Hand-over from Tuesday's visit to the own-label buyer of a toy-shop chain.

They want a mini quadcopter with a lit ring. The ring turns round the whole craft in flight, so that a beginner seems to be flying a ball of light. They expect 200,000 a year, settle the price once a year and send faulty goods back at our cost. The aim is $9 ex works for the craft with its battery, without transmitter, charger or box.

What they need:

- It lies in a packing tray of 155 x 155 x 40 mm with its propellers on, and weighs no more than 70 g ready to fly.
- It flies for 5.4 minutes with the ring running, on 18 W from one 3.7 V pack.
- The pack is the one they stock with a USB lead: 550 mAh, 25 x 37 x 7 mm, 11.5 g, with a two-pole BT2.0 plug on its leads. Old packs swell by a tenth in thickness. Parents change it without tools.
- The light passes any point of the ball at least 24 times a second.
- On command the ring stops flat, so that the craft can land on a table, or upright for show.
- Children will hold the ring and twist it backwards. It must give way at no more than 2 N at the rim, and the drive must survive.
- It is used indoors, also in damp rooms. It will hit walls and fall 1 m onto a wooden floor.
- It must pass EN 62115 for electric toys, including the test with blocked motors.

On our side: we are injection moulders with hand-assembly benches. The tool room allows one slide per mould at most, and we have no plastics welding.

## Design

## What a ball of light asks for

A full ring passes any point twice a turn, so 24 passes a second need 720 rpm. I set 900 rpm, which gives 30.

The pack gives 0.8 x 0.55 Ah x 3.7 V / 18 W = 0.090 h, or 5.4 minutes, if a fifth of its charge is left unused. There is no other reserve.

I plan for 55 g, but my tally of the pieces comes nearer 60 g. I therefore work the lift with 60 g, or 15 g a rotor in hover.

Below, x runs along the ring's shaft, the nose points to -y and z rises from the soles.

## Ring, axis and drive: what loses

| Choice | Option | At the limits | Result |
|---|---|---|---|
| Ring's axis | vertical | the ring always stands upright, 140 mm tall in a 40 mm tray | out |
| | horizontal, through the body | lies flat to land and pack | taken |
| Ring size | 155 mm, the whole tray | air drag grows with D⁴: up to 1.5 x 2.2 = 3.3 N mm, for which the motor needs about 3.3 V; a cell at 3.5 V gives 3.1 V in hover | out |
| | 140 mm | 2.2 N mm | taken |
| Ring drive | motor on the shaft | a 6 mm motor gives 0.25 N mm steadily | out |
| | one gear stage | 10:1 on 9 teeth of module 0.3 is a 27 mm wheel; only 7.9 mm lie between shaft and floor | out |
| | two stages | 37 x 44 / 81 = 20.1:1 | taken |
| Parking | potentiometer and motor control | its wiper would wear at 900 rpm | out |
| | sprung pawl, met in reverse | no position control | taken |
| Rotor motors | brushless | with drivers, I expect them to take most of the $9 | out |
| | brushed coreless, 7 x 20 mm | one transistor and one diode each, and a fuse still to be added | taken |

## Fitting four rotors inside a turning ring

The shaft lies 21 mm up. The ring's inside sweeps a sphere of 67 mm radius. The rotors stand on an 83 mm circle with 44.5 mm propellers. A blade tip is 63.8 mm out and about 12.5 mm above the shaft, so it is √(63.8² + 12.5²) = 65 mm from the centre and clears the ring by 2 mm.

Turning, the ring reaches 49 mm below the soles. It must be parked flat before landing.

## Lift and torque

| Axis | Needs | Has |
|---|---|---|
| Each rotor | 0.8 N mm at 26,000 rpm in hover (estimate) | 3.7 V / 5,760 rad/s = 0.64 N mm/A; 3.2 N mm at the 5 A of a blocked rotor |
| Ring | 2.2 N mm at 900 rpm (estimate) | 0.25 x 20.1 x 0.8 = 4.0 N mm steady, 12 at stall |

The ring motor is wound for 30,000 rpm at 3.7 V, with 5.5 ohm. At 900 rpm it turns at 18,100 rpm and needs 2.2 + 0.14 A x 5.5 = 3.0 V, so a cell at 3.5 V just reaches the speed: hover pulls it down to 3.5 - (18 W / 3.5 V) x 0.08 ohm = 3.1 V.

## When a child grabs the ring

Two pins on the output gear, 90 degrees apart, have ramps that push the pawl aside going forward. In reverse a pin meets its end, and the ring stands flat or upright. A small reverse current holds it there.

A backward twist would break these pieces, so the shaft drives through a slip clutch. A 9 N spring draws two dogs with 30 degree flanks into a groove. With friction of 0.25 they let go at 9 N x tan 44° x 3.4 mm = 30 N mm, or 0.4 N on the rim, still above the 12 at stall. The pawl then carries 30 / 5.3 = 6 N. With friction of 0.35 and the spring fully pressed, these become 10 N x tan 49° x 3.4 mm = 39 N mm, 0.6 N and 7 N. Flanks of 55 degrees would hold until 80 to 120 N mm, and so take more than 2 N from a child who holds the ring within 40 to 60 mm of the shaft's axis.

The clutch shifts the shaft along itself by 0.5 mm. The gear case stands between ribs of both shells, with about 0.1 mm of play, so that a knock along the shaft ends in the body and not in the gears' teeth.

## Current into a turning ring

A second cell in the ring would need its own charging, and the buyer has one pack. The 0.16 A therefore passes through two brushes. Two steel sleeves on a plastic core form both the shaft's surface and the slip rings, and the core insulates them from each other. Acetal bushes at x = ±19.6 steady them, 4.2 mm in bore on 4 mm sleeves.

## Pieces and how they are made

At 200,000 a year nearly everything is moulded.

| Pieces | Material | Process and what it asks |
|---|---|---|
| Shells, battery door, button | ABS | moulded, 0.9 mm shell walls; shells part at the shaft; one slide draws the battery bay |
| Ring, its cover, propellers | PP | moulded; the ring's channel and shaft seats open downward, so no slide |
| Shaft core, bracket clamps | PA6-GF30 | moulded; gated at one end |
| Pinion, compound and output gear, clutch collar | PA6 | moulded; the compound gear's two rows lie in one mould half; one slide in the collar |
| Gear case and cover, pawl, bushes | acetal | moulded; one slide in the case |
| Sleeves | stainless 304 | sawn tube, drilled, notched, blackened except under brush and contact |
| Brushes | phosphor bronze | stamped, silver-plated |
| Sleeve contacts | brass C260 | stamped, tinned |
| Springs | stainless 304 | coiled |
| Flight board | FR4 | etched, populated |
| Barometer pad | foam | die cut |

Nylon swells in damp air. The output gear's hub is therefore moulded at 7.64 mm for a 7.79 mm barrel.

Bought in are five motors, the cell, an 18-LED strip, a 1 x 1 mm magnet, connectors, a switch, a pressure sensor, two steel pins and sixteen screws, all 1.4 mm so that one driver bit does everything.

## Board and wires

The board lies under the shaft, cut out round the gear case. A Hall switch sees the collar's magnet once a turn, for speed and parking. A shunt sees a blocked rotor, and the processor shuts the gates within 20 ms.

Rotor leads go under the can, up a duct and along the arm. The ring motor's leads pass under the shaft, where they can't sag onto it. Its plug has three ways against the rotors' two, so they can't be swapped.

## Building and opening it

1. Foam pad and rotor motors go into the lower shell, then the finished board with four screws.
2. Gears, clutch and shaft are closed into the gear case on the bench; sleeves and bushes slide on from both ends.
3. This drive drops between the brushes and takes two screws. The leads are plugged in.
4. The upper shell snaps on, with the button in it, and takes four screws from below.
5. The ring, with strip and snapped-in cover, goes on from above; contacts and clamps are screwed on from below.
6. Propellers, cell and door follow.

The ring comes off with a screwdriver. The door opens by a pinch, and the propellers pull off.

## Check against the brief

| Target | Verdict |
|---|---|
| Tray 155 x 155 x 40 mm | met: 140 x 140 x 35 mm, ring flat |
| 70 g | met: 55 g planned, about 60 g by tally |
| 5.4 minutes at 18 W | just reached on paper; missed if lift makes the ring stop sooner; to be tested |
| 24 passes a second | 30 by calculation; drag to be tested |
| Stops flat and upright | two stop pins 90 degrees apart give both places; stopping there without a slip of the clutch is to be tested; after a slip of half a turn the magnet misleads the processor, and a ring sent flat can stop upright: two more pins, opposite these, have to be worked out |
| Gives way by 2 N | met in a plain twist 70 mm from the shaft's axis: 0.4 N, 0.6 N at worst; missed if the ring is held within 15 mm of that axis, or 20 mm at the higher friction; missed too if it is also pushed along the shaft, pressing the dogs home with about 32 N, or 25 N at the higher friction |
| Drive survives | to be tested |
| Stocked pack, swollen | missed for a swollen pack: 7.7 mm of height for 7.7 mm near the bay's closed end, 8.4 mm at its mouth, leaves nothing for moulding tolerance, and a parent may pierce a jammed pouch; the bay must be deepened, but then a fresh pack lies loose in it, so a soft pad that holds the fresh pack and yields to the swollen one has to be worked out |
| Pack changed without tools | met unless a swollen pack jams: door, plug and pack come out by hand |
| Damp rooms | to be tested |
| Walls, 1 m drop | to be tested |
| EN 62115 | missed as drawn: only firmware cuts off a blocked motor, and each motor needs its own fuse; then to be tested |
| One slide, no welding | met: one each in lower shell, gear case and clutch collar, none elsewhere; snaps, presses and screws join the mouldings |
| Faulty goods come back at our cost | life not shown: wear of motors, ring brushes and gears to be tested |
| $9 | not costed: pieces, fuses and bench time must be priced before release; brushed motors, moulded gears and a pawl in place of position control serve it |

Weak spots:

- **Lift at the end of a flight.** I estimate 75 g of thrust at 3.5 V, less a twelfth for the body, so 34 g a rotor pair. The ring's reaction can ask 30 + 2.2 N mm / 29.35 mm (7.6 g) / 2 = 34 g of one pair. The processor therefore parks the ring at 3.6 V, or 3.2 V in hover, where a pair lifts 36 g. Whether 2 g are enough to steer with is to be tested in flight, and the voltage raised if they aren't; if the ring then parks within the 5.4 minutes, weight must come off.
- **Clutch.** With flanks as flat as 30 degrees, parking may slip and has to be tested. Within 15 mm of the axis, or 20 mm at the higher friction, the ring still takes more than 2 N; whether 2 N counts that close in, or under a push along the shaft, is a question for the buyer; if so, the clutch must be redrawn.
- **The 9-tooth gear.** If the ring is blocked at speed, the motor's inertia may load a tooth far above stall, since the clutch holds until 30 to 39 N mm. Its strength at 39 / 6.6 = 6 N has to be calculated, and the teeth widened if it falls short.
- **Landing.** If the power fails with the ring upright, the craft comes down on it. Ring and brackets must be checked for that fall, and stiffened if they break.
- **Blocked motors.** The cut-off is firmware, backed only by the cell's protection board. Each of the five motors needs an electronic fuse that opens below its blocked current without the processor; its price and the lift it costs have to be worked out. The fuses, the two further stop pins and the deeper, padded battery bay are still missing from the model that follows, and all of them hold up its release.

design.py (build123d, millimetres) builds the pieces and their assembly, and ends with product, the parts list, where each made piece names the folder of its shop programs. Its other words: bodies: what moves as one, the first standing still; joins: how the copies of a body hold; joints: a tree, each at 0 in the pose drawn; holds_by: the pair that keeps a setting, or hand, or load; lifted: off the floor for this move; stops: copies that meet at the end of a range; couples: gears, screws, belts and cables; followers: pushed along until they touch; springs: their two ends; cables: drawn only; order: each copy with the way it comes from, and how far; show: about six seconds of the product at work; yearly: how many are made in a year; spec: the ratings, loads, sizes and flows of such a product; drives: what moves each axis; balances: it walks, flies, swims or balances. Part 1 of 2:

FILE: design.py
"""The nose points to -y; the hoop shaft lies along x."""

import functools
import math
from bisect import bisect
from itertools import accumulate

from build123d import *


# ---- Main axes
AXIS_Z = 21  # the hoop shaft, and the seam between the shells
ROTOR_DIAGONAL = 83
ARM = ROTOR_DIAGONAL / 2
ROTOR_ANGLES = (225, 315, 45, 135)  # front left, front right, rear right, rear left, seen from the nose
WALL = 0.9
DRAFT = 0.75
SHUT_OFF = 3  # the lean of an opening's edge where one half of the mould shuts on the other
CORNER_R = WALL / 2  # where walls meet inside

# ---- Body: a cushion between four hollow flanks. Each flank: distance from the centre, its hollow, and how square its shoulder is
WAIST, NOSE, TAIL = (22.1, 0.0138, 3.9), (19.1, 0.019, 3.2), (21.6, 0.0146, 4.5)
ARM_END, CROWN_Z = 44, 32
DOME_LEVELS = (AXIS_Z, 23, 25, 27, 28.7, 30.2, 31.3, 31.85, 31.99)
BELLY_Z, KNEE_Z, KNEE_IN, BELLY_IN = 12.2, 14.2, 0.2, 0.85
FLOOR_Z = BELLY_Z + WALL

# ---- Motor pods: (radius, z)
POD_TOP = 29.3
POD_R, POD_BLEND = 5.1, 0.8
CAP_SIDE = [(POD_R, AXIS_Z), (4.6, POD_TOP)]
CAP_EYE = 4.2
VENT_W, VENT_END_R, VENT_FROM, VENT_Z, VENT_Z_ARM = 1.45, 0.5, 3.3, 24.7, 26.8
MOTOR_D, MOTOR_L, MOTOR_SHAFT, MOTOR_OUT, MOTOR_NOSE = 7, 20, 1, 5, 2.5  # coreless motor 720
MOTOR_PLAY = 0.2  # over the can, so that a long one lets the shells close
MOTOR_TOP = POD_TOP - WALL - MOTOR_PLAY
LEDGE_Z = MOTOR_TOP - MOTOR_L
CUP_SIDE = [(POD_R, AXIS_Z), (5, 17.5), (4.75, BELLY_Z), (4.4, BELLY_Z), (4.3, LEDGE_Z), (3.9, 6.5), (3.6, 4.5)]
FOOT_R, SOLE_R = 2.3, 1.9
WINDOW_W, WINDOW_Z = 2.4, 9
DUCT_AT, DUCT_R = 3.8, 0.9  # the motor leads rise beside the can
LATCH_R, LATCH_TOP, LATCH_FOOT, LATCH_BAR, LATCH_CORNER = 6.1, 23.4, 17.6, 1.3, 0.7
LATCH_ARC, LATCH_EYE_ARC, BARB_ARC, BARB_R = 72, 46, 38, 5.52
EYE_Z = LATCH_FOOT + LATCH_BAR
BAR_R = POD_R + (AXIS_Z - EYE_Z) * math.tan(math.radians(SHUT_OFF))  # the bar's inner face stands clear of the cap's rim
LEG_ARC, LEG_ANGLE = (LATCH_ARC - LATCH_EYE_ARC) / 2, (LATCH_ARC + LATCH_EYE_ARC) / 4
LEG_ROOT, SLIT_ARC, CATCH_PLAY = 23.6, 4, 0.2  # the legs stand free of the cap's wall up to their root, so that they spring

# ---- Battery bay
BAY_W, BAY_FRONT, BAY_REAR, BAY_Z = 29.3, -18.5, 20.5, 3.2
BAY_CORNER, BAY_KNEE = 1.3, 2
BAY_DRAFT = 0.53  # the bottom falls toward the tail with its slide's draft, so that the closed end stays 7.7 high
THUMB_W, THUMB_L = 12, 7  # a notch in the bottom, through which a thumb slides the cell out
CATCH_Y, CATCH_H = 11.5, 0.5  # ribs that the door hooks over

# ---- Screws: 1.4 thread-forming
SCREW_D, PILOT, PILOT_L, CLEAR, BOSS_D = 1.4, 1.1, 4.8, 1.6, 3.2
BRACKET_SCREW_L, SCREW_L, CLAMP_SCREW_L, CASE_SCREW_L = 4, 5, 6, 8
SHELL_SCREWS = [(x, y) for x in (-20, 20) for y in (-19, 19.6)]
WELL_D = 3.3
BOARD_SCREWS = [(x, y) for x in (-15.8, 15.8) for y in (-7.5, 7.5)]
BOARD_Z, BOARD_T = 14.7, 0.8
BOARD_TOP = BOARD_Z + BOARD_T
LUG_SCREWS, LUG_Z, LUG_T = [(6.2, -4.7), (6.2, 4.7)], 18, 1.3

# ---- Ribs of both shells, between which the gear case stands; they take a knock on the hoop
CASE_PLAY, RIB_T = 0.1, 0.8
CLAW_Y, CLAW_Z, CLAW_L = 4, 26.8, 4
CURB_Y, CURB_L, CURB_H = -4, 7, 1.2

# ---- Shaft and bushes
SLEEVE_D, SLEEVE_WALL, SLEEVE_FROM, SHAFT_END = 4, 0.2, 8.5, 61.8
CORE_D, CORE_FLAT, WAIST_D = 3.5, 1.25, 4.1  # the core is thicker between the sleeves
KEY_W, KEY_L, KEY_PLAY = 1.2, 1, 0.1  # it clocks a sleeve's cross hole over the core's
BUSH_X, BUSH_D, BUSH_L, BUSH_COLLAR, BUSH_COLLAR_L, BUSH_PLAY = 19.6, 6, 3.8, 7.2, 1.2, 0.1
SADDLE_X, SADDLE_W = 18.45, 9

# ---- Power button and battery socket
BUTTON_Y, BUTTON_D, BUTTON_TOP, BUTTON_SLOPE = 14, 4.2, 31.4, 16
BUTTON_GUIDE_Z, BUTTON_KEY, BUTTON_TRAVEL, SWITCH_H = 27.6, 0.8, 0.2, 2
BUTTON_FREE = 0.4  # between its collar and the shell, so that no tolerance holds the switch down
BUTTON_Z = BUTTON_GUIDE_Z - BUTTON_FREE
SOCKET_X, SOCKET_Y = 8, 17.2  # its mouth lies just outside the tail wall
SOCKET_MOUTH, PLUG_GRIP, CRIMP_L = 6.25, 5.5, 1.5
SOCKET_W, SOCKET_H, SOCKET_PITCH, SOCKET_PIN = 5.9, 3.4, 2, 1  # BT2.0 battery connector

# ---- Hoop, about its centre
HOOP_R, HOOP_W, HOOP_H, HOOP_WALL = 70, 3, 6, 0.85
SOCKET_FROM, SOCKET_R, CROSS_X = 54.5, 2.9, 58.8
FORK = [(56.3, 2.4), (56.3, 4.4), (61, 11.3), (66.6, 11.3)]
FORK_H, FORK_T = 4.1, 1
BRACKET_SCREW, LEAD_WAY = (64.8, 0.6), -1.35  # the lead passes beside the screw's boss
TAG_T, TAG_W, TAG_END, CLAMP_T = 0.15, 3.6, 4.3, 1.1
TAG_Z = -SLEEVE_D / 2 - TAG_T
CLAMP_Z = TAG_Z - CLAMP_T
GROOVE_R0, GROOVE_R1, BEAD, BEAD_Z, COVER_T = 67.85, 68.9, 0.3, -2.2, 1.4

# ---- Propeller: radius, width, rise from trailing to leading edge, thickness
BLADE = [(0.9, 1.8, 1.5, 1.3), (4, 3.5, 2.4, 1.1), (8, 5.8, 3, 1), (12, 7.2, 2.7, 0.95), (16, 7.3, 2.1, 0.9), (19, 6, 1.4, 0.85), (21.1, 3.9, 0.8, 0.8), (22.25, 1.4, 0.3, 0.75)]
BLADE_EDGE, BLADE_CAMBER = 0.55, 0.05
HUB_Z, HUB_D, HUB_H = 30.9, 2.8, 4.1
PIP_D, PIP_H, PIP_BLADE, PIP_ARM = 1.4, 0.3, 2, 32.5  # a pip on the clockwise blades and under their arms tells the hands apart

# ---- Hoop drive, seen along the shaft: x to the tail, y up, z along the shaft
MODULE, PINION_TEETH, WHEEL_TEETH, OUTPUT_TEETH = 0.3, 9, 37, 44
SHIFT, BACKLASH, PINION_ADDENDUM, DEDENDUM = 0.45, 0.07, 0.9, 1.3
COMPOUND_ANGLE, MOTOR_ANGLE = 167.5, 215
COVER_BACK, CASE_JOINT, CASE_BACK = -4.4, -1.35, 3.9
OUTPUT_FACE, WHEEL_FACE, PINION_FACE = (-1.2, 0.7), (1.1, 2.6), (0.5, 2.8)
PIN_D, PIN_L, PIN_PLAY, PIN_SLOT, END_PLAY = 1, 8, 0.03, 0.3, 0.15
JOURNAL_D, JOURNAL_END, JOURNAL_PLAY, SHOULDER_R = 7.7, -5.9, 0.045, 4.5
JOURNAL_SWELL = 0.06  # the output gear's nylon hub is moulded so much under size, since it swells in damp air
BARREL_END, BEARING_END, THRUST_R, THRUST_ARC = -8.6, 6.5, 4.2, 250
STOP_R, STOP_D, STOP_ANGLE, RAMP_FROM, RAMP_TO = 5.3, 1.2, -14, -16, -58
PAWL_R, PAWL_ANGLE, PAWL_W, PAWL_TAIL, PAWL_FACE = 8.5, 35, 1.2, 3.4, (-3.2, -1.5)
SPRING_AT, SPRING_D, SPRING_WIRE, SPRING_L, SPRING_FREE = 3, 1.6, 0.15, 3.5, 4.1
CASE_SCREWS = [(8.6, -3.4), (-7.6, -6)]
DRIVE_D, DRIVE_L, DRIVE_SHAFT, DRIVE_OUT, DRIVE_NOSE, CRADLE_L = 6, 15, 0.8, 4, 2.2, 6  # coreless motor 615

# ---- Slip clutch: a spring draws two dogs on the core's flange into the output gear. It lets go at about 30 N mm, 0.4 N on the rim,
# and clicks in again every half turn
FLANGE_D, FLANGE_T, DOG_Z, DOG_W, DOG_H, DOG_FLANK = 7, 1, -0.8, 2.4, 0.5, 30
CLUTCH_SEAT, CLUTCH_D, CLUTCH_WIRE, CLUTCH_L, CLUTCH_FREE = -2.1, 6, 0.6, 4.6, 8.4
CLUTCH_LIFT = OUTPUT_FACE[1] + END_PLAY - DOG_Z - FLANGE_T
COLLAR_D, COLLAR_FROM, COLLAR_END, COLLAR_SEAT_D = 7.5, CLUTCH_SEAT - CLUTCH_L, -11.8, 3.6
MAGNET_D, MAGNET_T, MAGNET_X, MAGNET_ANGLE = 1, 1, -10.2, -45  # it passes the Hall switch an eighth of a turn after level; small, so that its return field doesn't trip the switch

# ---- Flight board and what stands on it
BOARD_EDGE = [(-17.6, -16.6), (-4.9, -16.6), (-4.9, 9.3), (8.2, 9.3), (8.2, -10), (17.6, -10), (17.6, 16.2), (14.8, 19.4), (-14.8, 19.4), (-17.6, 16.2)]
PLUG_PITCH, PLUG_SIDE, PLUG_BACK, PLUG_MOUTH, PLUG_TOP, PLUG_WIRE_Z = 1.2, 0.9, 2, -2.5, 1.55, 0.9  # Molex Pico-EZmate
ROTOR_POLES, DRIVE_POLES = 2, 3  # the hoop motor's plug has a third, empty way, so that it can't change places with a rotor's
ROTOR_PLUGS, DRIVE_PLUG = [(-14.3, -13.6), (11.7, -4.9), (14, 13), (-14, 13)], (11.7, 5.8)
BAROMETER_AT, BAROMETER_T, FOAM_W, FOAM_T = (-10, 0.6), 0.95, 4, 1
AERIAL_AT = (-6.2, -15.3)
BRUSH_X, BRUSH_T, BRUSH_W, BRUSH_SLIT, BRUSH_TAB, BRUSH_TAB_HOLE, BRUSH_BEND_R = 13.8, 0.1, 2.9, 0.5, 0.7, 0.9, 0.3
BRUSH_LEG, BRUSH_FOOT, BRUSH_NECK, BRUSH_FORK, BRUSH_RISE, BRUSH_FLARE, BRUSH_LIP = 1.3, 2.6, 0.7, 2, 6.3, 45, 1.7
BRUSH_Y = (SLEEVE_D + BRUSH_T) / 2
CELL_T, CELL_W, CELL_L, CELL_HEAD = 7, 25, 37, 4
DOOR_T, DOOR_MID, LEAD_D, LEAD_X, LEAD_Z = 1.6, 8, 1.6, -3, 9.6
DOOR_GAP, DOOR_ARM_H, DOOR_TAIL, DOOR_RIB_X = 0.5, 5.2, 7.5, 10.5
DOOR_GUIDE, DOOR_GUIDE_W, DOOR_LEAD_IN, DOOR_PLAY = 1, 1.3, 0.25, 0.1
STRIP_W, STRIP_T, LEDS = 3, 0.15, 18


def polar(r, angle):
    return r * math.cos(math.radians(angle)), r * math.sin(math.radians(angle))


def lean(height, angle=DRAFT):
    return height * math.tan(math.radians(angle))


# Each pod's own x points outward along its arm.
PODS = [Location((*polar(ARM, a), 0), (0, 0, a)) for a in ROTOR_ANGLES]
UP = (Align.CENTER, Align.CENTER, Align.MIN)
DOWN = (Align.CENTER, Align.CENTER, Align.MAX)


def turned(points, arc=360):
    """A profile of (radius, z) revolved about z, evenly to both sides of +x."""
    with BuildPart() as ring:
        with BuildSketch(Plane.XZ.rotated((0, 0, -arc / 2 if arc < 360 else 0))):
            Polygon(*points, align=None)
        revolve(axis=Axis.Z, revolution_arc=arc)
    return ring.part


def post(d, z0, z1):
    """A round boss or core pin, d across at its tip z1 and drafted toward its root z0."""
    return turned([(0, z0), (d / 2 + lean(abs(z1 - z0)), z0), (d / 2, z1), (0, z1)])


# ======================================================================== shells

def skin_height(x, y):
    """The top of the body over a point of the plan; it falls away toward each flank and toward the arms' ends."""
    reach = math.hypot(x, y) / ARM_END
    full = 1 - 0.2 * reach**2 - 0.8 * reach**12
    for across, along, (distance, hollow, square) in ((x, y, WAIST), (y, x, NOSE if y < 0 else TAIL)):
        full *= max(1 - (abs(across) / (distance + hollow * along**2)) ** square, 0)
    rise = (full - 0.03) / 0.97
    return AXIS_Z + (CROWN_Z - AXIS_Z) * math.copysign(abs(rise) ** 0.5, rise)


@functools.cache
def outline(z, steps=14):
    """Evenly spaced points round the X-shaped body at height z. The ring closes at an arm's end, inside the pod."""
    right = []
    for start in (-90, 0):
        fine = []
        for angle in (start + k / 8 for k in range(721)):
            r = bisect(range(1000 * ARM_END), False, key=lambda n: skin_height(*polar(n / 1000, angle)) < z) / 1000
            fine.append(Vector(*polar(r, angle), z))
        run = [0, *accumulate((b - a).length for a, b in zip(fine, fine[1:]))]
        for s in (run[-1] * k / steps for k in range(steps)):
            i = bisect(run, s) - 1
            right.append(fine[i] + (fine[i + 1] - fine[i]) * ((s - run[i]) / (run[i + 1] - run[i])))
    ring = [*right, fine[-1], *(Vector(-p.X, p.Y, z) for p in right[:0:-1])]
    return ring[steps // 2:] + ring[:steps // 2]


def loop(points):
    return Wire([Edge.make_spline(points, periodic=True, parameters=list(range(len(points) + 1)))])


def inward(ring, below, above, depth):
    """A ring of the skin moved square to the skin, into the body."""
    return [p - (ring[(i + 1) % len(ring)] - ring[i - 1]).cross(above[i] - below[i]).normalized() * depth for i, p in enumerate(ring)]


def upright(ring, depth, z):
    """A ring moved inward in plan and set at height z."""
    return [Vector(p.X, p.Y, z) for p in inward(ring, ring, [p + Vector(0, 0, 1) for p in ring], depth)]


@functools.cache
def dome(depth=0):
    """The upper body, or the room that lies depth under its skin."""
    rings = [outline(z) for z in DOME_LEVELS]
    if depth:
        between = [inward(ring, below, above, depth) for below, ring, above in zip(rings, rings[1:], rings[2:])]
        rings = [upright(rings[0], depth, AXIS_Z), *between, upright(rings[-1], 0, DOME_LEVELS[-1] - depth)]
    return Solid.make_loft([loop(ring) for ring in rings])


@functools.cache
def tub(depth=0):
    """The lower body, or the room that lies depth inside it."""
    seam = outline(AXIS_Z)
    rings = [upright(seam, BELLY_IN + 0.7 * depth, BELLY_Z + depth), upright(seam, KNEE_IN + depth, KNEE_Z + 0.1 * depth), upright(seam, depth, AXIS_Z)]
    return Solid.make_loft([loop(ring) for ring in rings], ruled=True)


def cap_bore():
    r = MOTOR_D / 2 + 0.05
    return turned([(0, AXIS_Z - 1), (r + 0.4, AXIS_Z - 1), (r + 0.4, AXIS_Z), (r + 0.1, AXIS_Z + 0.5), (r, POD_TOP - WALL), (0, POD_TOP - WALL)])


def cap_vents():
    """Four round-ended cooling slots in a cap; the one over the arm is shorter. Their sides and backs lean."""
    with BuildPart() as vents:
        for angle, z in ((0, VENT_Z), (90, VENT_Z), (180, VENT_Z_ARM), (270, VENT_Z)):
            with BuildSketch(Plane.YZ.rotated((0, 0, angle)).offset(VENT_FROM - 0.5)):
                with BuildLine():
                    r, top = VENT_END_R, VENT_W / 2 + 0.05
                    Polyline((r, z + r), (top, POD_TOP + 1), (-top, POD_TOP + 1), (-r, z + r))
                    ThreePointArc((-r, z + r), (0, z + 0.02), (r, z + r))
                make_face()
            extrude(amount=2.5)
        with Locations((0, 0, AXIS_Z)):
            Cone(VENT_FROM + lean(POD_TOP - AXIS_Z, SHUT_OFF), VENT_FROM, POD_TOP - AXIS_Z, rotation=(0, 0, 45), align=UP, mode=Mode.SUBTRACT)
    return vents.part


def wedge(arc, z, taper):
    """A slice of a pod's wall, from the seam to height z."""
    with BuildPart() as piece:
        with BuildSketch(Plane.XY.offset(AXIS_Z)):
            Polygon(*(polar(r, side * arc / 2) for r, side in ((3.3, -1), (7, -1), (7, 1), (3.3, 1))), align=None)
        extrude(amount=z - AXIS_Z, taper=taper)
    return piece.part


def latch_eye():
    """The opening between a latch's legs, from the seam down to its bar."""
    return wedge(LATCH_EYE_ARC, EYE_Z, SHUT_OFF)


def pod_cap():
    """A motor cap with its U-shaped latch."""
    leg = [(4, LEG_ROOT + 0.3), (4.05, LATCH_TOP - 0.4), (POD_R + 0.05, AXIS_Z + 0.6), (BAR_R, EYE_Z), (BAR_R + 0.02, LATCH_FOOT + 0.3), (BAR_R + 0.2, LATCH_FOOT),
           (LATCH_R - 0.05, LATCH_FOOT), (LATCH_R, AXIS_Z), (LATCH_R - 0.05, 22), (4.95, LATCH_TOP), (4.9, LEG_ROOT + 0.3)]
    with BuildPart() as cap:
        add(turned([(0, AXIS_Z), *CAP_SIDE, (0, POD_TOP)]))
        fillet(cap.edges().group_by(Axis.Z)[-1], 0.3)
        with PolarLocations(0, 2, -LEG_ANGLE, 4 * LEG_ANGLE):
            add(wedge(LEG_ARC + 2 * SLIT_ARC, LEG_ROOT, DRAFT), mode=Mode.SUBTRACT)
            add(turned(leg, 2 * LEG_ARC) & wedge(LEG_ARC, POD_TOP, -DRAFT))
        add((turned(leg, LATCH_ARC) & Cylinder(7, AXIS_Z, align=UP, mode=Mode.PRIVATE)) - latch_eye())
        for side in (-1, 1):  # the latch's rounded lower corners
            with BuildSketch(Plane.YZ.rotated((0, 0, side * LATCH_ARC / 2)).offset(POD_R - 1)):
                with Locations((0, LATCH_FOOT)):
                    Rectangle(1.6 * LATCH_CORNER, 1.6 * LATCH_CORNER)
                with Locations((-side * (LATCH_CORNER - 0.05), LATCH_FOOT + LATCH_CORNER - 0.05)):
                    Circle(LATCH_CORNER, mode=Mode.SUBTRACT)
            extrude(amount=3, mode=Mode.SUBTRACT)
    return cap.part


def level(edges, z):
    """Those of the edges that lie flat at height z."""
    return [edge for edge in edges if all(abs(p.Z - z) < 0.005 for p in edge.positions([0, 0.5, 1]))]


def rising(edges):
    """Those of the edges that climb."""
    return [edge for edge in edges if edge.bounding_box().size.Z > 0.3]


def hollow_body(skin, room, pod, floor=None):
    """One half of the body, with a solid pod blended into the end of each arm. A room with a flat floor has its corners rounded."""
    pods = [place * pod for place in PODS]
    room = room - pods
    if floor:
        room = room.fillet(CORNER_R, level(room.edges(), floor) + rising(room.edges()))
    with BuildPart() as half:
        add(skin)
        add(pods)
        fillet(rising(half.edges(Select.NEW)), POD_BLEND)
        add(room, mode=Mode.SUBTRACT)
    return half.part


def saddles(z):
    """Two ribs from the seam to height z, which hold the inner ends of the shaft bushes"""
    with BuildPart() as ribs:
        with BuildSketch(Plane.XY.offset(AXIS_Z)):
            with Locations((-SADDLE_X, 0), (SADDLE_X, 0)):
                Rectangle(RIB_T, SADDLE_W)
        extrude(amount=z - AXIS_Z, taper=-0.55)
    return ribs.part


def bush_seats():
    with BuildPart() as seats:
        with Locations((-BUSH_X, 0, AXIS_Z), (BUSH_X, 0, AXIS_Z)):
            Cylinder(BUSH_D / 2 + 0.02, BUSH_L + 2, rotation=(0, 90, 0))
    return seats.part


def claws():
    """Two ribs under the crown, notched for the gear case, which they hold down and along the shaft"""
    x0, x1 = COVER_BACK - CASE_PLAY, CASE_BACK + CASE_PLAY
    with BuildPart() as notch:
        with BuildSketch(Plane.XZ):
            Polygon((x0 - 0.5, CLAW_Z - 0.1), (x1 + 0.5, CLAW_Z - 0.1), (x1 + 0.03, CLAW_Z + 0.6), (x1, CROWN_Z - 2), (x0, CROWN_Z - 2), (x0 - 0.03, CLAW_Z + 0.6), align=None)
        extrude(amount=2 * CLAW_Y, both=True)
        extrude(GEARBOX * case_plan(-CASE_PLAY), amount=2 * CLAW_L, both=True, mode=Mode.INTERSECT)
    with BuildPart() as ribs:
        with BuildSketch(Plane.XY.offset(CLAW_Z)):
            with Locations(((x0 + x1) / 2, -CLAW_Y), ((x0 + x1) / 2, CLAW_Y)):
                Rectangle(x1 - x0 + 2 * CLAW_L, RIB_T)
        extrude(amount=CROWN_Z - CLAW_Z, taper=-0.55)
        add(notch.part, mode=Mode.SUBTRACT)
    return ribs.part


def make_upper_shell():
    with BuildPart() as inside:
        add(saddles(CROWN_Z))
        add(claws())
        with Locations(*SHELL_SCREWS):
            add(post(BOSS_D, CROWN_Z, AXIS_Z))
        with Locations((0, BUTTON_Y)):
            add(post(BUTTON_D + 2, CROWN_Z, BUTTON_GUIDE_Z))
        add(dome(WALL / 2), mode=Mode.INTERSECT)
    with BuildPart() as shell:
        add(hollow_body(dome(), dome(WALL), pod_cap()))
        add(inside.part)
        with Locations(*PODS):
            add(cap_bore(), mode=Mode.SUBTRACT)
            add(cap_vents(), mode=Mode.SUBTRACT)
            Cylinder(CAP_EYE / 2, CROWN_Z, align=UP, mode=Mode.SUBTRACT)
        add(bush_seats(), mode=Mode.SUBTRACT)
        for x, y in SHELL_SCREWS:  # cored up to the wall, so that the skin doesn't sink
            with Locations((x, y)):
                add(post(PILOT - 0.1, AXIS_Z, round(skin_height(x, y) - 1.5, 1)), mode=Mode.SUBTRACT)
        with Locations((0, BUTTON_Y)):
            add(post(BUTTON_D + 0.3, BUTTON_GUIDE_Z - 1, CROWN_Z), mode=Mode.SUBTRACT)
        with Locations((0, BUTTON_Y - BUTTON_D / 2 - 0.5, BUTTON_GUIDE_Z)):
            Box(BUTTON_KEY + 0.3, 2, 1.8, align=UP, mode=Mode.SUBTRACT)
    return shell.part


def barb():
    z = EYE_Z + CATCH_PLAY
    return turned([(4.6, z), (BARB_R, z), (BARB_R, z + 0.5), (5, AXIS_Z), (4.6, AXIS_Z)], 2 * BARB_ARC) & wedge(BARB_ARC, LATCH_FOOT, SHUT_OFF)


def pod_cup():
    """A motor cup with its foot, the duct for the leads and the barb for the cap's latch."""
    with BuildPart() as cup:
        add(turned([(0, AXIS_Z), *CUP_SIDE, (FOOT_R, CUP_SIDE[-1][1]), (SOLE_R, 0), (0, 0)]))
        fillet(cup.edges().group_by(Axis.Z)[0], 0.8)
        with Locations((-DUCT_AT, 0)):
            add(post(2 * (DUCT_R + 0.8), BELLY_Z + 0.4, 5.3))
        add(barb())
    return cup.part


def cup_bore():
    """Lead-in, press seat and ledge for the 7 mm can, and the room for its leads"""
    r, floor = MOTOR_D / 2, CUP_SIDE[-1][1] + WALL
    with BuildPart() as bore:
        add(turned([(0, AXIS_Z + 1), (r + 0.5, AXIS_Z + 1), (r + 0.5, AXIS_Z), (r + 0.25, AXIS_Z - 0.5), (r + 0.06, LEDGE_Z + 3), (r - 0.025, LEDGE_Z + 2.4), (r - 0.025, LEDGE_Z),
                    (r - 0.35, LEDGE_Z), (2.8, floor), (FOOT_R - WALL, floor), (SOLE_R - WALL + 0.1, WALL), (0, WALL)]))
        with BuildSketch(Plane.XY.offset(6.2)):
            with Locations((-DUCT_AT + 1, 0)):
                SlotCenterToCenter(2, 2 * DUCT_R - 0.1)
        extrude(amount=AXIS_Z - 5, taper=-DRAFT)
        with BuildSketch(Plane.XY.offset(FLOOR_Z + 0.1)):
            with Locations((-DUCT_AT - 0.5, 0)):
                Rectangle(2.4, 2 * DUCT_R + 0.3)
        extrude(amount=AXIS_Z - FLOOR_Z + 1, taper=-DRAFT)
    return bore.part


def foot_windows():
    """Two windows in each foot, under the motor."""
    with BuildPart() as windows:
        with BuildSketch(Plane.XY.offset(WINDOW_Z)):
            with Locations(*(polar(ARM, a) for a in ROTOR_ANGLES)):
                with Locations((0, -3.95), (0, 3.95)):
                    Rectangle(WINDOW_W, 2.6)
        extrude(amount=-WINDOW_Z - 1, taper=-1)
    return windows.part


def bay():
    """The battery bay's outside, with chamfered corners and a chamfered lower edge."""

    def plan(z, less):
        x, y, c = BAY_W / 2 - less, BAY_FRONT + less, BAY_CORNER
        return [(side * u, v, z) for side in (-1, 1) for u, v in ((x, BAY_REAR), (x, y + c), (x - c, y))]

    with BuildPart() as box:
        ConvexPolyhedron(plan(BAY_Z - 1, 1.4) + plan(BAY_Z + BAY_KNEE, 0.05) + plan(KNEE_Z, -0.05), align=None)
        split(bisect_by=Plane((0, BAY_FRONT + 1, BAY_Z), z_dir=(0, lean(1, BAY_DRAFT), 1)))
    return box.part


def hull():
    """The lower body with the bay under it, whose side walls are rounded into the belly."""
    with BuildPart() as body:
        add(tub())
        add(bay())
        fillet(level(body.edges().filter_by(Axis.Y), BELLY_Z), CORNER_R)
    return body.part


MOUTH_X, MOUTH_Z = BAY_W / 2 - WALL - 0.05, BELLY_Z - 0.05


def bay_tunnel(past=0.5):
    """The room for the 25 x 7 cell, swollen by a tenth, open to the tail"""
    front = BAY_FRONT + 1.05
    draft = lean(BAY_REAR - front - 0.45, BAY_DRAFT)

    def mouth(y, less):
        x, z0, z1 = MOUTH_X - less, BAY_Z + WALL - draft + less, MOUTH_Z - less
        return [(side * u, y, z) for side in (-1, 1) for u, z in ((x, z1), (x, z0 + 1.6), (x - 0.75, z0))]

    with BuildPart() as tunnel:
        ConvexPolyhedron(mouth(front, draft + 0.3) + mouth(front + 0.45, draft) + mouth(BAY_REAR + past, -lean(past, BAY_DRAFT)), align=None)
        fillet([edge for edge in tunnel.edges() if edge.center().Y < BAY_REAR], CORNER_R)
    return tunnel.part


def screw_wells():
    with BuildPart() as wells:
        with Locations(*SHELL_SCREWS):
            add(post(WELL_D, BELLY_Z - 1, AXIS_Z - WALL))
    return wells.part


def socket_notch():
    with BuildPart() as notch:
        with BuildSketch(Plane.XY.offset(BOARD_TOP - 0.3)):
            with Locations((SOCKET_X, TAIL[0] + 0.4)):
                Rectangle(SOCKET_W + 0.5, 4)
        extrude(amount=AXIS_Z - BOARD_Z, taper=-SHUT_OFF)
    return notch.part


def make_lower_shell():
    with BuildPart() as shell:
        add(hollow_body(hull(), tub(WALL), pod_cup(), FLOOR_Z))
        with Locations(*PODS):
            add(cup_bore(), mode=Mode.SUBTRACT)
        add(foot_windows(), mode=Mode.SUBTRACT)
        # catches for the door
        with BuildSketch(Plane.XY.offset(BAY_Z + BAY_KNEE + 0.5)):
            x = BAY_W / 2
            Polygon((x - 0.4, CATCH_Y), (x + CATCH_H, CATCH_Y), (x + CATCH_H, CATCH_Y + 0.4), (x - 0.4, CATCH_Y + 2), align=None)
            mirror(about=Plane.YZ)
        extrude(amount=BELLY_Z - BAY_Z - BAY_KNEE, taper=-0.55)
        # bosses for the shell screws, the board and the gear case; a post under the switch
        root = FLOOR_Z - 0.4
        with Locations(*SHELL_SCREWS):
            add(post(WELL_D + 1.6, root, AXIS_Z))
        with Locations(*BOARD_SCREWS):
            add(post(BOSS_D, root, BOARD_Z))
            add(post(BOSS_D, root, BOARD_Z - PILOT_L - 0.7))
        with Locations(*LUG_SCREWS):
            add(post(BOSS_D, root, LUG_Z))
        with Locations((0, BUTTON_Y)):
            add(post(2, root, BOARD_Z))
        # a rib that keeps the hoop motor in its cradle
        with BuildSketch(Plane.XY.offset(AXIS_Z + DRIVE_AT.Y - 1.4)):
            with Locations((CASE_BACK + DRIVE_L + 0.25, DRIVE_AT.X)):
                Rectangle(WALL, 3.6, align=(Align.MIN, Align.CENTER))
        extrude(amount=root - AXIS_Z - DRIVE_AT.Y + 1.4, taper=-0.55)
        # a curb on one side of the gear case, and a web between its two bosses on the other
        with BuildSketch(Plane.XY.offset(FLOOR_Z + CURB_H)):
            with Locations((COVER_BACK - CASE_PLAY, CURB_Y)):
                Rectangle(WALL, CURB_L, align=(Align.MAX, Align.CENTER))
        extrude(amount=root - FLOOR_Z - CURB_H, taper=-2)
        with BuildSketch(Plane.XY.offset(LUG_Z - 0.2)):
            with Locations((CASE_BACK + CASE_PLAY + 0.05, 0)):
                Rectangle(WALL + 0.2, LUG_SCREWS[1][1] - LUG_SCREWS[0][1], align=(Align.MIN, Align.CENTER))
        extrude(amount=root - LUG_Z + 0.2, taper=-0.55)
        with Locations(*(polar(PIP_ARM, a) for a in ROTOR_ANGLES[1::2])):
            add(post(PIP_D, BELLY_Z + 0.2, BELLY_Z - PIP_H))
        add(saddles(root))
        add(bush_seats(), mode=Mode.SUBTRACT)
        add(bay_tunnel(), mode=Mode.SUBTRACT)
        with BuildSketch(Plane.XY.offset(BAY_Z + WALL + 0.5)):
            with Locations((0, BAY_REAR)):
                RectangleRounded(THUMB_W, 2 * THUMB_L, 3)
        extrude(amount=-2 * WALL - 0.5, taper=-3, mode=Mode.SUBTRACT)
        add(socket_notch(), mode=Mode.SUBTRACT)
        add(screw_wells(), mode=Mode.SUBTRACT)
        with Locations(*SHELL_SCREWS):
            Cylinder(CLEAR / 2, AXIS_Z, align=UP, mode=Mode.SUBTRACT)
        with Locations(*BOARD_SCREWS):
            add(post(PILOT, BOARD_Z, BOARD_Z - PILOT_L), mode=Mode.SUBTRACT)
        with Locations(*LUG_SCREWS):
            add(post(PILOT, LUG_Z, LUG_Z - PILOT_L), mode=Mode.SUBTRACT)
    return shell.part


# ======================================================================== hoop

def hoop_groove():
    """The channel for the LED strip, with the recess that the cover's bead snaps into"""
    r0, r1, z0, top, d = GROOVE_R0, GROOVE_R1, -HOOP_H / 2, HOOP_H / 2 - HOOP_WALL, lean(HOOP_H)
    return turned([(r0 - d / 2, z0), (r1 + 0.1, z0), (r1, BEAD_Z - 0.5), (r1 + BEAD, BEAD_Z - 0.15), (r1 + BEAD, BEAD_Z + 0.15), (r1, BEAD_Z + 0.5), (r1 - d, top), (r0 + d / 2, top)])


def arch(r, z, draft=DRAFT):
    """A round-topped section about the shaft, open down to z."""
    with BuildSketch() as section:
        with BuildLine():
            Polyline((-r, 0), (-r - lean(-z, draft), z), (r + lean(-z, draft), z), (r, 0))
            ThreePointArc((r, 0), (0, r), (-r, 0))
        make_face()
    return section.sketch


def hoop_sockets():
    """The two seats for the shaft, and a way for each lead into the channel."""
    with BuildPart() as seat:
        with BuildSketch(Plane.YZ.offset(SOCKET_FROM)):
            add(arch(SLEEVE_D / 2 + 0.02, -HOOP_H / 2))
        extrude(amount=HOOP_R - HOOP_W - SOCKET_FROM)
        with BuildSketch(Plane.YZ.offset(HOOP_R - HOOP_W - 0.1)):
            with Locations((LEAD_WAY, 0)):
                add(arch(0.6, -HOOP_H / 2))
        extrude(amount=1.4)
    with BuildPart() as seats:
        with PolarLocations(0, 2):
            add(seat.part)
    return seats.part


def bracket_boss():
    """It stands in the socket beyond the shaft's end, and takes the screw that holds the clamp to the hoop"""
    with BuildPart() as boss:
        with Locations(BRACKET_SCREW):
            add(post(BOSS_D - 0.2, SLEEVE_D / 2 + 0.2, TAG_Z))
        with BuildSketch(Plane.YZ.offset(SOCKET_FROM)):
            add(arch(SOCKET_R - 0.3, -HOOP_H / 2))
        extrude(amount=HOOP_R - SOCKET_FROM, mode=Mode.INTERSECT)
        with Locations(BRACKET_SCREW):
            add(post(PILOT - 0.05, TAG_Z, SLEEVE_D / 2 - 0.3), mode=Mode.SUBTRACT)
    return boss.part


def make_hoop():
    z, d, r0 = HOOP_H / 2, lean(HOOP_H), HOOP_R - HOOP_W
    with BuildPart() as bracket:
        with BuildSketch(Plane.YZ.offset(SOCKET_FROM)):
            add(arch(SOCKET_R, -z))
        extrude(amount=r0 + 0.4 - SOCKET_FROM)
        fillet(bracket.edges().group_by(Axis.X)[0].sort_by(Axis.Z)[1:], 0.3)
        with BuildSketch(Plane.XY.offset(-z)):
            (x0, y0), (_, knee), (x1, y1), (x2, _) = FORK
            Polygon((x0 + FORK_T, y0), (x0 + FORK_T, knee - 0.3 * FORK_T), (x1 + 0.5 * FORK_T, y1 - FORK_T), (x2 + 0.15, y1 - FORK_T), *FORK[::-1], align=None)
            mirror(about=Plane.XZ)
        extrude(amount=FORK_H, taper=0.55)
    with BuildPart() as hoop:
        add(turned([(r0, -z), (HOOP_R, -z), (HOOP_R - d, z), (r0 + d, z)]))
        fillet(hoop.edges().group_by(Axis.Z)[-1], 0.3)
        with PolarLocations(0, 2):
            add(bracket.part)
        add(hoop_groove(), mode=Mode.SUBTRACT)
        add(hoop_sockets(), mode=Mode.SUBTRACT)
        with PolarLocations(0, 2):
            add(bracket_boss())
        with Locations((-CROSS_X, 0), (CROSS_X, 0)):
            Cylinder(PILOT / 2, HOOP_H + 1, mode=Mode.SUBTRACT)
    return hoop.part


# ======================================================================== propellers

def blade_line(r, width, rise, lift, reach=1):
    """Trailing edge, middle and leading edge of the cambered line of a blade section."""
    return [Vector(r, t * width / 2, HUB_H / 2 + t * rise / 2 + BLADE_CAMBER * width * (1 - t * t) + lift[t == 0]) for t in (-reach, 0, reach)]


def make_propeller_ccw():
    sections = []
    for r, width, rise, thick in BLADE:
        top, under = (blade_line(r, width, rise, (s * BLADE_EDGE / 2, s * thick / 2)) for s in (1, -1))
        sections.append(Wire([Edge.make_spline(top, parameters=[0, 1, 2]), Edge.make_line(top[2], under[2]), Edge.make_spline(under[::-1], parameters=[0, 1, 2]), Edge.make_line(under[0], top[0])]))
    with BuildPart() as propeller:
        Cylinder(HUB_D / 2, HUB_H, align=UP)
        fillet(propeller.edges().group_by(Axis.Z)[-1], 0.7)
        with PolarLocations(0, 2):
            add(Solid.make_loft(sections))
        r, depth = MOTOR_SHAFT / 2 - 0.015, MOTOR_TOP + MOTOR_OUT - HUB_Z
        add(turned([(0, 0), (r + 0.2, 0), (r, 0.3), (r, depth), (0, depth)]), mode=Mode.SUBTRACT)  # press fit on the 1 mm motor shaft
    return propeller.part


def make_propeller_cw():
    with BuildPart() as propeller:
        add(make_propeller_ccw().mirror(Plane.XZ))
        r, width, rise, thick = BLADE[PIP_BLADE]
        middle = blade_line(r, width, rise, (0, 0))[1].Z
        with PolarLocations(r, 2):
            add(post(PIP_D, middle + 0.2, middle + thick / 2 + 2 * PIP_H))
    return propeller.part


# ======================================================================== hoop fittings and shaft

def make_hoop_cover():
    """Closes the channel from below; its origin is the middle of its bead"""
    r0, r1, crest, h = GROOVE_R0 + 0.02, GROOVE_R1 - 0.03, GROOVE_R1 + BEAD - 0.01, COVER_T / 2
    with BuildPart() as cover:
        add(turned([(r0, -h), (r1, -h), (r1, -0.47), (crest, -0.12), (crest, 0.12), (r1, 0.47), (r1 - 0.05, h), (r0, h)]))
    return cover.part


def make_bracket_clamp():
    """Closes a socket from below, holds the shaft in it and presses the contact on the sleeve; its origin lies on the cross screw"""
    x0, x1 = SOCKET_FROM + 0.1 - CROSS_X, HOOP_R - HOOP_W - 0.1 - CROSS_X
    with BuildPart() as clamp:
        with BuildSketch():
            with Locations(((x0 + x1) / 2, 0)):
                RectangleRounded(x1 - x0, SLEEVE_D - 0.1, 0.4)
        extrude(amount=CLAMP_T, taper=1)
        with Locations((0, 0), (BRACKET_SCREW[0] - CROSS_X, BRACKET_SCREW[1])):
            Hole(CLEAR / 2)
    return clamp.part


def tag_outline():
    w = TAG_W / 2
    return [(-w, -w), (TAG_END, -w), (TAG_END, 0), (TAG_END - w, w), (-w, w)]


def make_sleeve_contact():
    """A solder tag on the strip's lead, so that no iron comes near the hoop and the hoop comes off with a driver alone"""
    with BuildPart() as tag:
        with BuildSketch() as plan:
            Polygon(*tag_outline(), align=None)
            fillet(plan.vertices(), 0.3)
        extrude(amount=TAG_T)
        Hole(CLEAR / 2)
    return tag.part


def d_section(d, flat):
    """A round section with the core's driving flat on +y."""
    with BuildSketch() as section:
        Circle(d / 2)
        with Locations((0, flat)):
            Rectangle(d, d, align=(Align.CENTER, Align.MIN), mode=Mode.SUBTRACT)
    return section.sketch


def dog(more=0):
    """The section of the clutch's dogs, or with more of their groove: x along the shaft, y across."""
    depth = DOG_H + 4 * more
    half = [(DOG_Z + 0.1, DOG_W / 2 + more), (DOG_Z, DOG_W / 2 + more), (DOG_Z - depth, DOG_W / 2 + more - depth / math.tan(math.radians(DOG_FLANK)))]
    return Face(Wire.make_polygon(half + [(x, -y) for x, y in half[::-1]]))


def make_shaft_core():
    """Carries the torque and insulates the two sleeves from each other. Its flange bears the clutch's dogs and a knock along the shaft"""
    r, waist, seat, rim = CORE_D / 2, WAIST_D / 2, COLLAR_SEAT_D / 2, FLANGE_D / 2
    with BuildPart() as dogs:
        extrude(dog(), amount=rim, both=True)
        Cylinder(rim - 0.1, 4, rotation=(0, 90, 0), mode=Mode.INTERSECT)
    with BuildPart() as core:
        with BuildSketch():
            Polygon((-SHAFT_END, 0), (-SHAFT_END, r - 0.3), (0.3 - SHAFT_END, r), (-SLEEVE_FROM - 0.3, r), (-SLEEVE_FROM, seat), (COLLAR_FROM, seat), (COLLAR_FROM, waist),
                    (DOG_Z, waist), (DOG_Z, rim), (DOG_Z + FLANGE_T - 0.05, rim), (DOG_Z + FLANGE_T, waist), (SLEEVE_FROM - 0.1, waist), (SLEEVE_FROM, waist - 0.05), (SLEEVE_FROM, r),
                    (SHAFT_END - 0.3, r), (SHAFT_END, r - 0.3), (SHAFT_END, 0), align=None)
        revolve(axis=Axis.X)
        with Locations((COLLAR_FROM, 0, CORE_FLAT)):
            Box(SHAFT_END, WAIST_D, CORE_D, align=(Align.MAX, Align.CENTER, Align.MIN), mode=Mode.SUBTRACT)
        add(dogs.part)
        with Locations((SLEEVE_FROM, 0)):
            Box(2 * KEY_L, KEY_W, SLEEVE_D / 2 - 0.07, align=UP)
        with Locations((-CROSS_X, 0), (CROSS_X, 0)):
            Hole(PILOT / 2)
    return core.part


def make_clutch_collar():
    """Pressed on the core's flat: the clutch spring's seat, the left sleeve's socket and the magnet's carrier. Its x points to the magnet"""
    r, socket, mouth = COLLAR_D / 2, SLEEVE_D / 2 + 0.03, COLLAR_SEAT_D / 2
    turn = Location((0, 0, 0), (0, 0, -MAGNET_ANGLE))
    with BuildPart() as collar:
        add(turned([(0, COLLAR_FROM), (r, COLLAR_FROM), (r, BARREL_END - 0.2), (r - 0.08, COLLAR_END + 0.3), (r - 0.35, COLLAR_END),
                    (socket + 0.3, COLLAR_END), (socket, COLLAR_END + 0.4), (socket, -SLEEVE_FROM), (0, -SLEEVE_FROM)]))
        with BuildSketch(Plane.XY.offset(-SLEEVE_FROM)):
            with Locations(turn * Location((0, CORE_FLAT + 0.3))):
                Rectangle(KEY_W, 0.8, align=(Align.CENTER, Align.MIN))
        extrude(amount=-KEY_L)
        extrude(turn * d_section(COLLAR_SEAT_D - 0.05, CORE_FLAT), amount=COLLAR_END, mode=Mode.SUBTRACT)
        add(turned([(0, COLLAR_FROM), (mouth + 0.1, COLLAR_FROM), (mouth - 0.6, COLLAR_FROM - 0.6), (0, COLLAR_FROM - 0.6)]), mode=Mode.SUBTRACT)
        add(magnet_seat(), mode=Mode.SUBTRACT)
    return collar.part


MAGNET_SEAT = Location((COLLAR_D / 2 - MAGNET_T - 0.15, 0, MAGNET_X), (0, 90, 0))


def magnet_seat(length=2):
    """A press fit for the 1 x 1 magnet."""
    with BuildPart() as seat:
        with Locations(MAGNET_SEAT):
            Cylinder(MAGNET_D / 2 - 0.025, length, align=UP)
    return seat.part


def make_clutch_spring():
    return coil(CLUTCH_D, CLUTCH_WIRE, CLUTCH_L)


def make_sleeve():
    """One slip ring, from the gear case out to the bracket. It slides on dry, up to a shoulder and over a key, and the clamp screw pins it."""
    with BuildPart() as sleeve:
        with BuildSketch(Plane.YZ):
            Circle(SLEEVE_D / 2)
            Circle(SLEEVE_D / 2 - SLEEVE_WALL, mode=Mode.SUBTRACT)
        extrude(amount=SHAFT_END - SLEEVE_FROM)
        with Locations((CROSS_X - SLEEVE_FROM, 0)):
            Cylinder(CLEAR / 2, 2 * SLEEVE_D, mode=Mode.SUBTRACT)
        Box(2 * (KEY_L + KEY_PLAY), KEY_W + KEY_PLAY, SLEEVE_D, align=UP, mode=Mode.SUBTRACT)
    return sleeve.part


def make_shaft_bush():
    r, bore, h, c = BUSH_D / 2, SLEEVE_D / 2 + BUSH_PLAY, BUSH_L / 2, BUSH_COLLAR_L / 2
    half = [(bore, h - 0.3), (bore + 0.2, h), (r, h), (r, c), (BUSH_COLLAR / 2, c)]
    with BuildPart() as bush:
        add(turned(half + [(x, -z) for x, z in half[::-1]]))
    return bush.part


# ======================================================================== gear case and gears

OUTPUT_CENTRES = MODULE * (PINION_TEETH + OUTPUT_TEETH) / 2
MOTOR_CENTRES = MODULE * (PINION_TEETH + WHEEL_TEETH) / 2
COMPOUND_AT = Vector(polar(OUTPUT_CENTRES, COMPOUND_ANGLE))
DRIVE_AT = COMPOUND_AT + Vector(polar(MOTOR_CENTRES, MOTOR_ANGLE))
PAWL_AT = Vector(polar(PAWL_R, PAWL_ANGLE))
PAWL_REACH = Vector(polar(STOP_R, STOP_ANGLE)) - PAWL_AT
PAWL = Location(PAWL_AT, (0, 0, math.degrees(math.atan2(PAWL_REACH.Y, PAWL_REACH.X))))  # x toward the stop pin, y outward
PAWL_MID = sum(PAWL_FACE) / 2
SPRING_SEAT = PAWL_W / 2 + SPRING_L
GEARBOX = Location((0, 0, AXIS_Z)) * Plane.YZ.location
PINS = [Location((at.X, at.Y, COVER_BACK + 0.1)) for at in (COMPOUND_AT, PAWL_AT)]


def gear(teeth, shift):
    """An involute outline, 20 degrees, with a tooth on +x. The wheels give up the backlash, so that the pinions keep their tips."""
    addendum, backlash = (PINION_ADDENDUM, 0.02) if teeth == PINION_TEETH else (1, BACKLASH - 0.02)
    pitch, pressure = MODULE * teeth / 2, math.radians(20)
    base, root, tip = pitch * math.cos(pressure), pitch + MODULE * (shift - DEDENDUM), pitch + MODULE * (shift + addendum)
    thick = MODULE * (math.pi / 2 + 2 * shift * math.tan(pressure)) - backlash

    def half(r):
        roll = math.acos(min(base / r, 1))
        return math.degrees(thick / 2 / pitch + math.tan(pressure) - pressure - math.tan(roll) + roll)

    start = max(base, root)
    flank = [start, (start + tip) / 2, tip]
    edges, step = [], 360 / teeth
    for a in (k * step for k in range(teeth)):
        rising, falling = [polar(r, a - half(r)) for r in flank], [polar(r, a + half(r)) for r in flank[::-1]]
        gap = [falling[2], *([polar(root, a + half(root)), polar(root, a + step - half(root))] if root < base else []), polar(start, a + step - half(start))]
        edges += [Edge.make_three_point_arc(*rising), Edge.make_line(rising[2], falling[0]), Edge.make_three_point_arc(*falling)]
        edges += [Edge.make_line(p, q) for p, q in zip(gap, gap[1:])]
    return Face(Wire(edges))


def meshed(teeth, turn, toward, other_teeth):
    """The turn of a second gear, which lies in the direction toward from the first, that puts its teeth in the gaps."""
    return toward + 180 - (180 - teeth * (toward - turn)) / other_teeth


COMPOUND_TURN = meshed(OUTPUT_TEETH, 0, COMPOUND_ANGLE, PINION_TEETH)
PINION_TURN = meshed(WHEEL_TEETH, COMPOUND_TURN, MOTOR_ANGLE, PINION_TEETH)


def make_pinion():
    r, (z0, z1) = DRIVE_SHAFT / 2 - 0.01, PINION_FACE
    with BuildPart() as pinion:
        extrude(Plane.XY.offset(z0) * gear(PINION_TEETH, SHIFT), amount=z1 - z0)
        add(turned([(0, z0), (r, z0), (r, z1 - 0.2), (r + 0.15, z1), (0, z1)]), mode=Mode.SUBTRACT)  # press fit on the knurled 0.8 motor shaft
    return pinion.part


def make_compound_gear():
    z0, z1 = WHEEL_FACE
    with BuildPart() as wheel:
        extrude(Plane.XY.offset(z0) * gear(WHEEL_TEETH, -SHIFT), amount=z1 - z0)
        extrude(Plane.XY.offset(z0) * gear(PINION_TEETH, SHIFT), amount=OUTPUT_FACE[0] - 0.3 - z0)
        add(post(2.6, z1, CASE_BACK - WALL - END_PLAY))
        Hole(PIN_D / 2 + PIN_PLAY)
    return wheel.part


def make_output_gear():
    """Runs in the cover on its own hub, which holds the clutch spring, and drives the core by the groove in its recess.
    Its two pins park the hoop level and upright. A ramp behind each pin braces it and lifts the pawl."""
    z0, z1 = OUTPUT_FACE
    shoulder, r, bore, pocket, recess = COVER_BACK + WALL + END_PLAY, (JOURNAL_D - JOURNAL_SWELL) / 2, WAIST_D / 2 + 0.07, CLUTCH_D / 2 + 0.12, FLANGE_D / 2 + 0.1
    crest = STOP_R + STOP_D / 2
    with BuildPart() as groove:
        extrude(Plane.XZ.rotated((0, -90, 0)) * dog(0.02), amount=recess, both=True)
        Cylinder(recess - 0.05, 4, mode=Mode.INTERSECT)
    with BuildPart() as wheel:
        extrude(Plane.XY.offset(z0) * gear(OUTPUT_TEETH, -SHIFT), amount=z1 - z0)
        add(turned([(0, z0), (SHOULDER_R + 0.05, z0), (SHOULDER_R, shoulder), (r, shoulder), (r, JOURNAL_END + 0.3), (r - 0.15, JOURNAL_END), (0, JOURNAL_END)]))
        with BuildSketch(Plane.XY.offset(z0)):
            with PolarLocations(0, 2, STOP_ANGLE - 90, 180):
                Polygon(polar(r, RAMP_TO), polar(SHOULDER_R - 0.1, RAMP_TO), polar(STOP_R + 0.1, (RAMP_FROM + RAMP_TO) / 2), polar(crest, RAMP_FROM), (crest - 0.05, 0), (r, 0), align=None)
            with PolarLocations(STOP_R, 2, STOP_ANGLE - 90, 180):
                Circle(STOP_D / 2)
        extrude(amount=PAWL_FACE[0] - z0)
        add(turned([(0, z1), (recess + 0.1, z1), (recess, DOG_Z), (bore + 0.15, DOG_Z), (bore, DOG_Z - 0.2), (bore, CLUTCH_SEAT), (pocket - 0.04, CLUTCH_SEAT), (pocket, JOURNAL_END), (0, JOURNAL_END)]),
            mode=Mode.SUBTRACT)
        add(groove.part, mode=Mode.SUBTRACT)
    return wheel.part


def make_pawl():
    """The ramps lift its flank going forward, and a pin meets its hooked end in reverse; then the tail bears on the cover."""
    w, end, t = PAWL_W / 2, PAWL_REACH.length - STOP_D / 2 - 0.08, PAWL_FACE[1] - PAWL_FACE[0]
    with BuildPart() as pawl:
        with BuildSketch():
            Circle(1.4)
            Polygon((0, -w), (end + 0.05, -w), (end - 0.05, w), (0, w), align=None)
            Polygon((-w, 0), (-w, -PAWL_TAIL), (w - 0.3, -PAWL_TAIL), (w, 0), align=None)
            Circle(PIN_D / 2 + 0.05, mode=Mode.SUBTRACT)
        extrude(amount=t / 2, both=True)
        with Locations((SPRING_AT, w)):
            Cone(SPRING_D / 2 - SPRING_WIRE - 0.05, 0.45, 0.9, rotation=(-90, 0, 0), align=UP)
    return pawl.part

def coil(d, wire, length):
    with BuildPart() as spring:
        Cylinder(d / 2, length, align=UP)
        Cylinder(d / 2 - wire, length, align=UP, mode=Mode.SUBTRACT)
    return spring.part


def make_pawl_spring():
    return coil(SPRING_D, SPRING_WIRE, SPRING_L)


def case_plan(less):
    """The gear case's outline, less a margin: arcs round what it holds, joined by tangents."""
    seat = (PAWL * Location((SPRING_AT, 3.2))).position
    rounds = [(Vector(), AXIS_Z - FLOOR_Z), (Vector(CASE_SCREWS[0]), 1.9), (seat, 2.9), (PAWL_AT, 2.7), (COMPOUND_AT, 6.9), (DRIVE_AT, DRIVE_D / 2 + WALL + 0.1), (Vector(CASE_SCREWS[1]), 1.9)]
    normals = [math.degrees(math.atan2((q - p).Y, (q - p).X) - math.acos((r - s) / (q - p).length)) for (p, r), (q, s) in zip(rounds, rounds[1:] + rounds[:1])]
    arcs = []
    for (centre, r), a, b in zip(rounds, normals[-1:] + normals, normals):
        sweep = (b - a) % 360
        arcs.append([centre + Vector(polar(r - less, a + sweep * t)) for t in (0, 0.5, 1)])
    return Face(Wire([e for arc, after in zip(arcs, arcs[1:] + arcs[:1]) for e in (Edge.make_three_point_arc(*arc), Edge.make_line(arc[2], after[0]))]))


def case_block(less, z):
    """That outline from the joint of case and cover to z, with draft."""
    with BuildPart() as block:
        extrude(Plane.XY.offset(CASE_JOINT) * case_plan(less), amount=z - CASE_JOINT, taper=0.6)
    return block.part


def case_room(floor):
    """The room in either half, rounded where the wall meets the floor."""
    with BuildPart() as room:
        add(case_block(WALL, floor))
        fillet(level(room.edges(), floor), CORNER_R)
    return room.part


def pawl_block(x0, x1, y0, y1, root, tip):
    """A drafted block, laid out from the pawl's pivot."""
    with BuildPart() as block:
        with BuildSketch(Plane.XY.offset(tip)):
            with Locations(PAWL * Location(((x0 + x1) / 2, (y0 + y1) / 2))):
                Rectangle(x1 - x0, y1 - y0)
        extrude(amount=root - tip, taper=-0.6)
    return block.part


def barrel_bore():
    floor, gear_r, collar_r = COVER_BACK + WALL, JOURNAL_D / 2 + JOURNAL_PLAY, COLLAR_D / 2 + BUSH_PLAY
    return turned([(0, floor), (gear_r + 0.15, floor), (gear_r, floor - 0.3), (gear_r, JOURNAL_END - 0.2), (collar_r, JOURNAL_END - 0.5), (collar_r, BARREL_END), (0, BARREL_END)])


def make_gear_cover():
    floor, x, gap = COVER_BACK + WALL, SPRING_AT, SPRING_D / 2 + 0.1
    with BuildPart() as inside:
        with Locations(*CASE_SCREWS):
            add(post(BOSS_D - 0.2, floor, CASE_JOINT))
        with Locations(COMPOUND_AT):
            add(post(2.6, floor, OUTPUT_FACE[0] - 0.3 - END_PLAY))
        with Locations(PAWL_AT):
            add(post(2.4, floor, PAWL_FACE[0] - 0.1))
        add(pawl_block(-3, -PAWL_W / 2 - 0.015, -PAWL_TAIL, -PAWL_TAIL + 1, floor, CASE_JOINT))  # the stop for the pawl's tail
        add(pawl_block(x - gap - 0.8, x + gap + 0.8, SPRING_SEAT + 0.01, SPRING_SEAT + 2, floor, CASE_JOINT))  # the spring's seat and cheeks
        add(pawl_block(x - gap - 0.8, x - gap, SPRING_SEAT - 1, SPRING_SEAT + 1, floor, CASE_JOINT))
        add(pawl_block(x + gap, x + gap + 0.8, SPRING_SEAT - 1, SPRING_SEAT + 1, floor, CASE_JOINT))
        add(case_block(WALL / 2, COVER_BACK), mode=Mode.INTERSECT)
    with BuildPart() as cover:
        add(case_block(0, COVER_BACK))
        add(case_room(floor), mode=Mode.SUBTRACT)
        add(inside.part)
        # the barrel, in which the output gear and the clutch collar run
        add(post(JOURNAL_D + 2 * WALL - 0.1, COVER_BACK, BARREL_END))
        fillet(level(cover.edges(Select.LAST), COVER_BACK), CORNER_R)
        add(barrel_bore(), mode=Mode.SUBTRACT)
        with Locations(*CASE_SCREWS):
            Hole(PILOT / 2)
        with Locations(COMPOUND_AT, PAWL_AT):
            add(post(2.4, COVER_BACK, COVER_BACK - 0.7))
        with Locations(*PINS):
            Cylinder(PIN_D / 2 - 0.005, PIN_L, align=UP, mode=Mode.SUBTRACT)  # press fit, down to a floor
    return cover.part


def lug_holes(length=2.5):
    with BuildPart() as holes:
        with Locations(*[(y, LUG_Z - AXIS_Z, x) for x, y in LUG_SCREWS]):
            Cylinder(CLEAR / 2, length, rotation=(-90, 0, 0), align=UP)
    return holes.part


def pin_seats():
    """Blind seats for the free ends of the steel pins, which line the case up with its cover: a hole for the gear's pin,
    and for the pawl's a slot that points at it and takes up the two mouldings' shrinkage."""
    d, way = PIN_D + 0.02, PAWL_AT - COMPOUND_AT
    with BuildPart() as seats:
        with BuildSketch(Plane.XY.offset(PINS[0].position.Z)):
            with Locations(COMPOUND_AT):
                Circle(d / 2)
            with Locations(PAWL_AT):
                SlotCenterToCenter(PIN_SLOT, d, rotation=math.degrees(math.atan2(way.Y, way.X)))
        extrude(amount=PIN_L + 0.1)
    return seats.part


def bearing_bore():
    """The core runs in its last 2.5 mm, close to the right sleeve."""
    r, floor = WAIST_D / 2 + JOURNAL_PLAY, CASE_BACK - WALL
    return turned([(0, CASE_JOINT), (r + 0.2, CASE_JOINT), (r + 0.12, floor + 0.7), (r, BEARING_END - 2.5), (r, BEARING_END), (0, BEARING_END)])
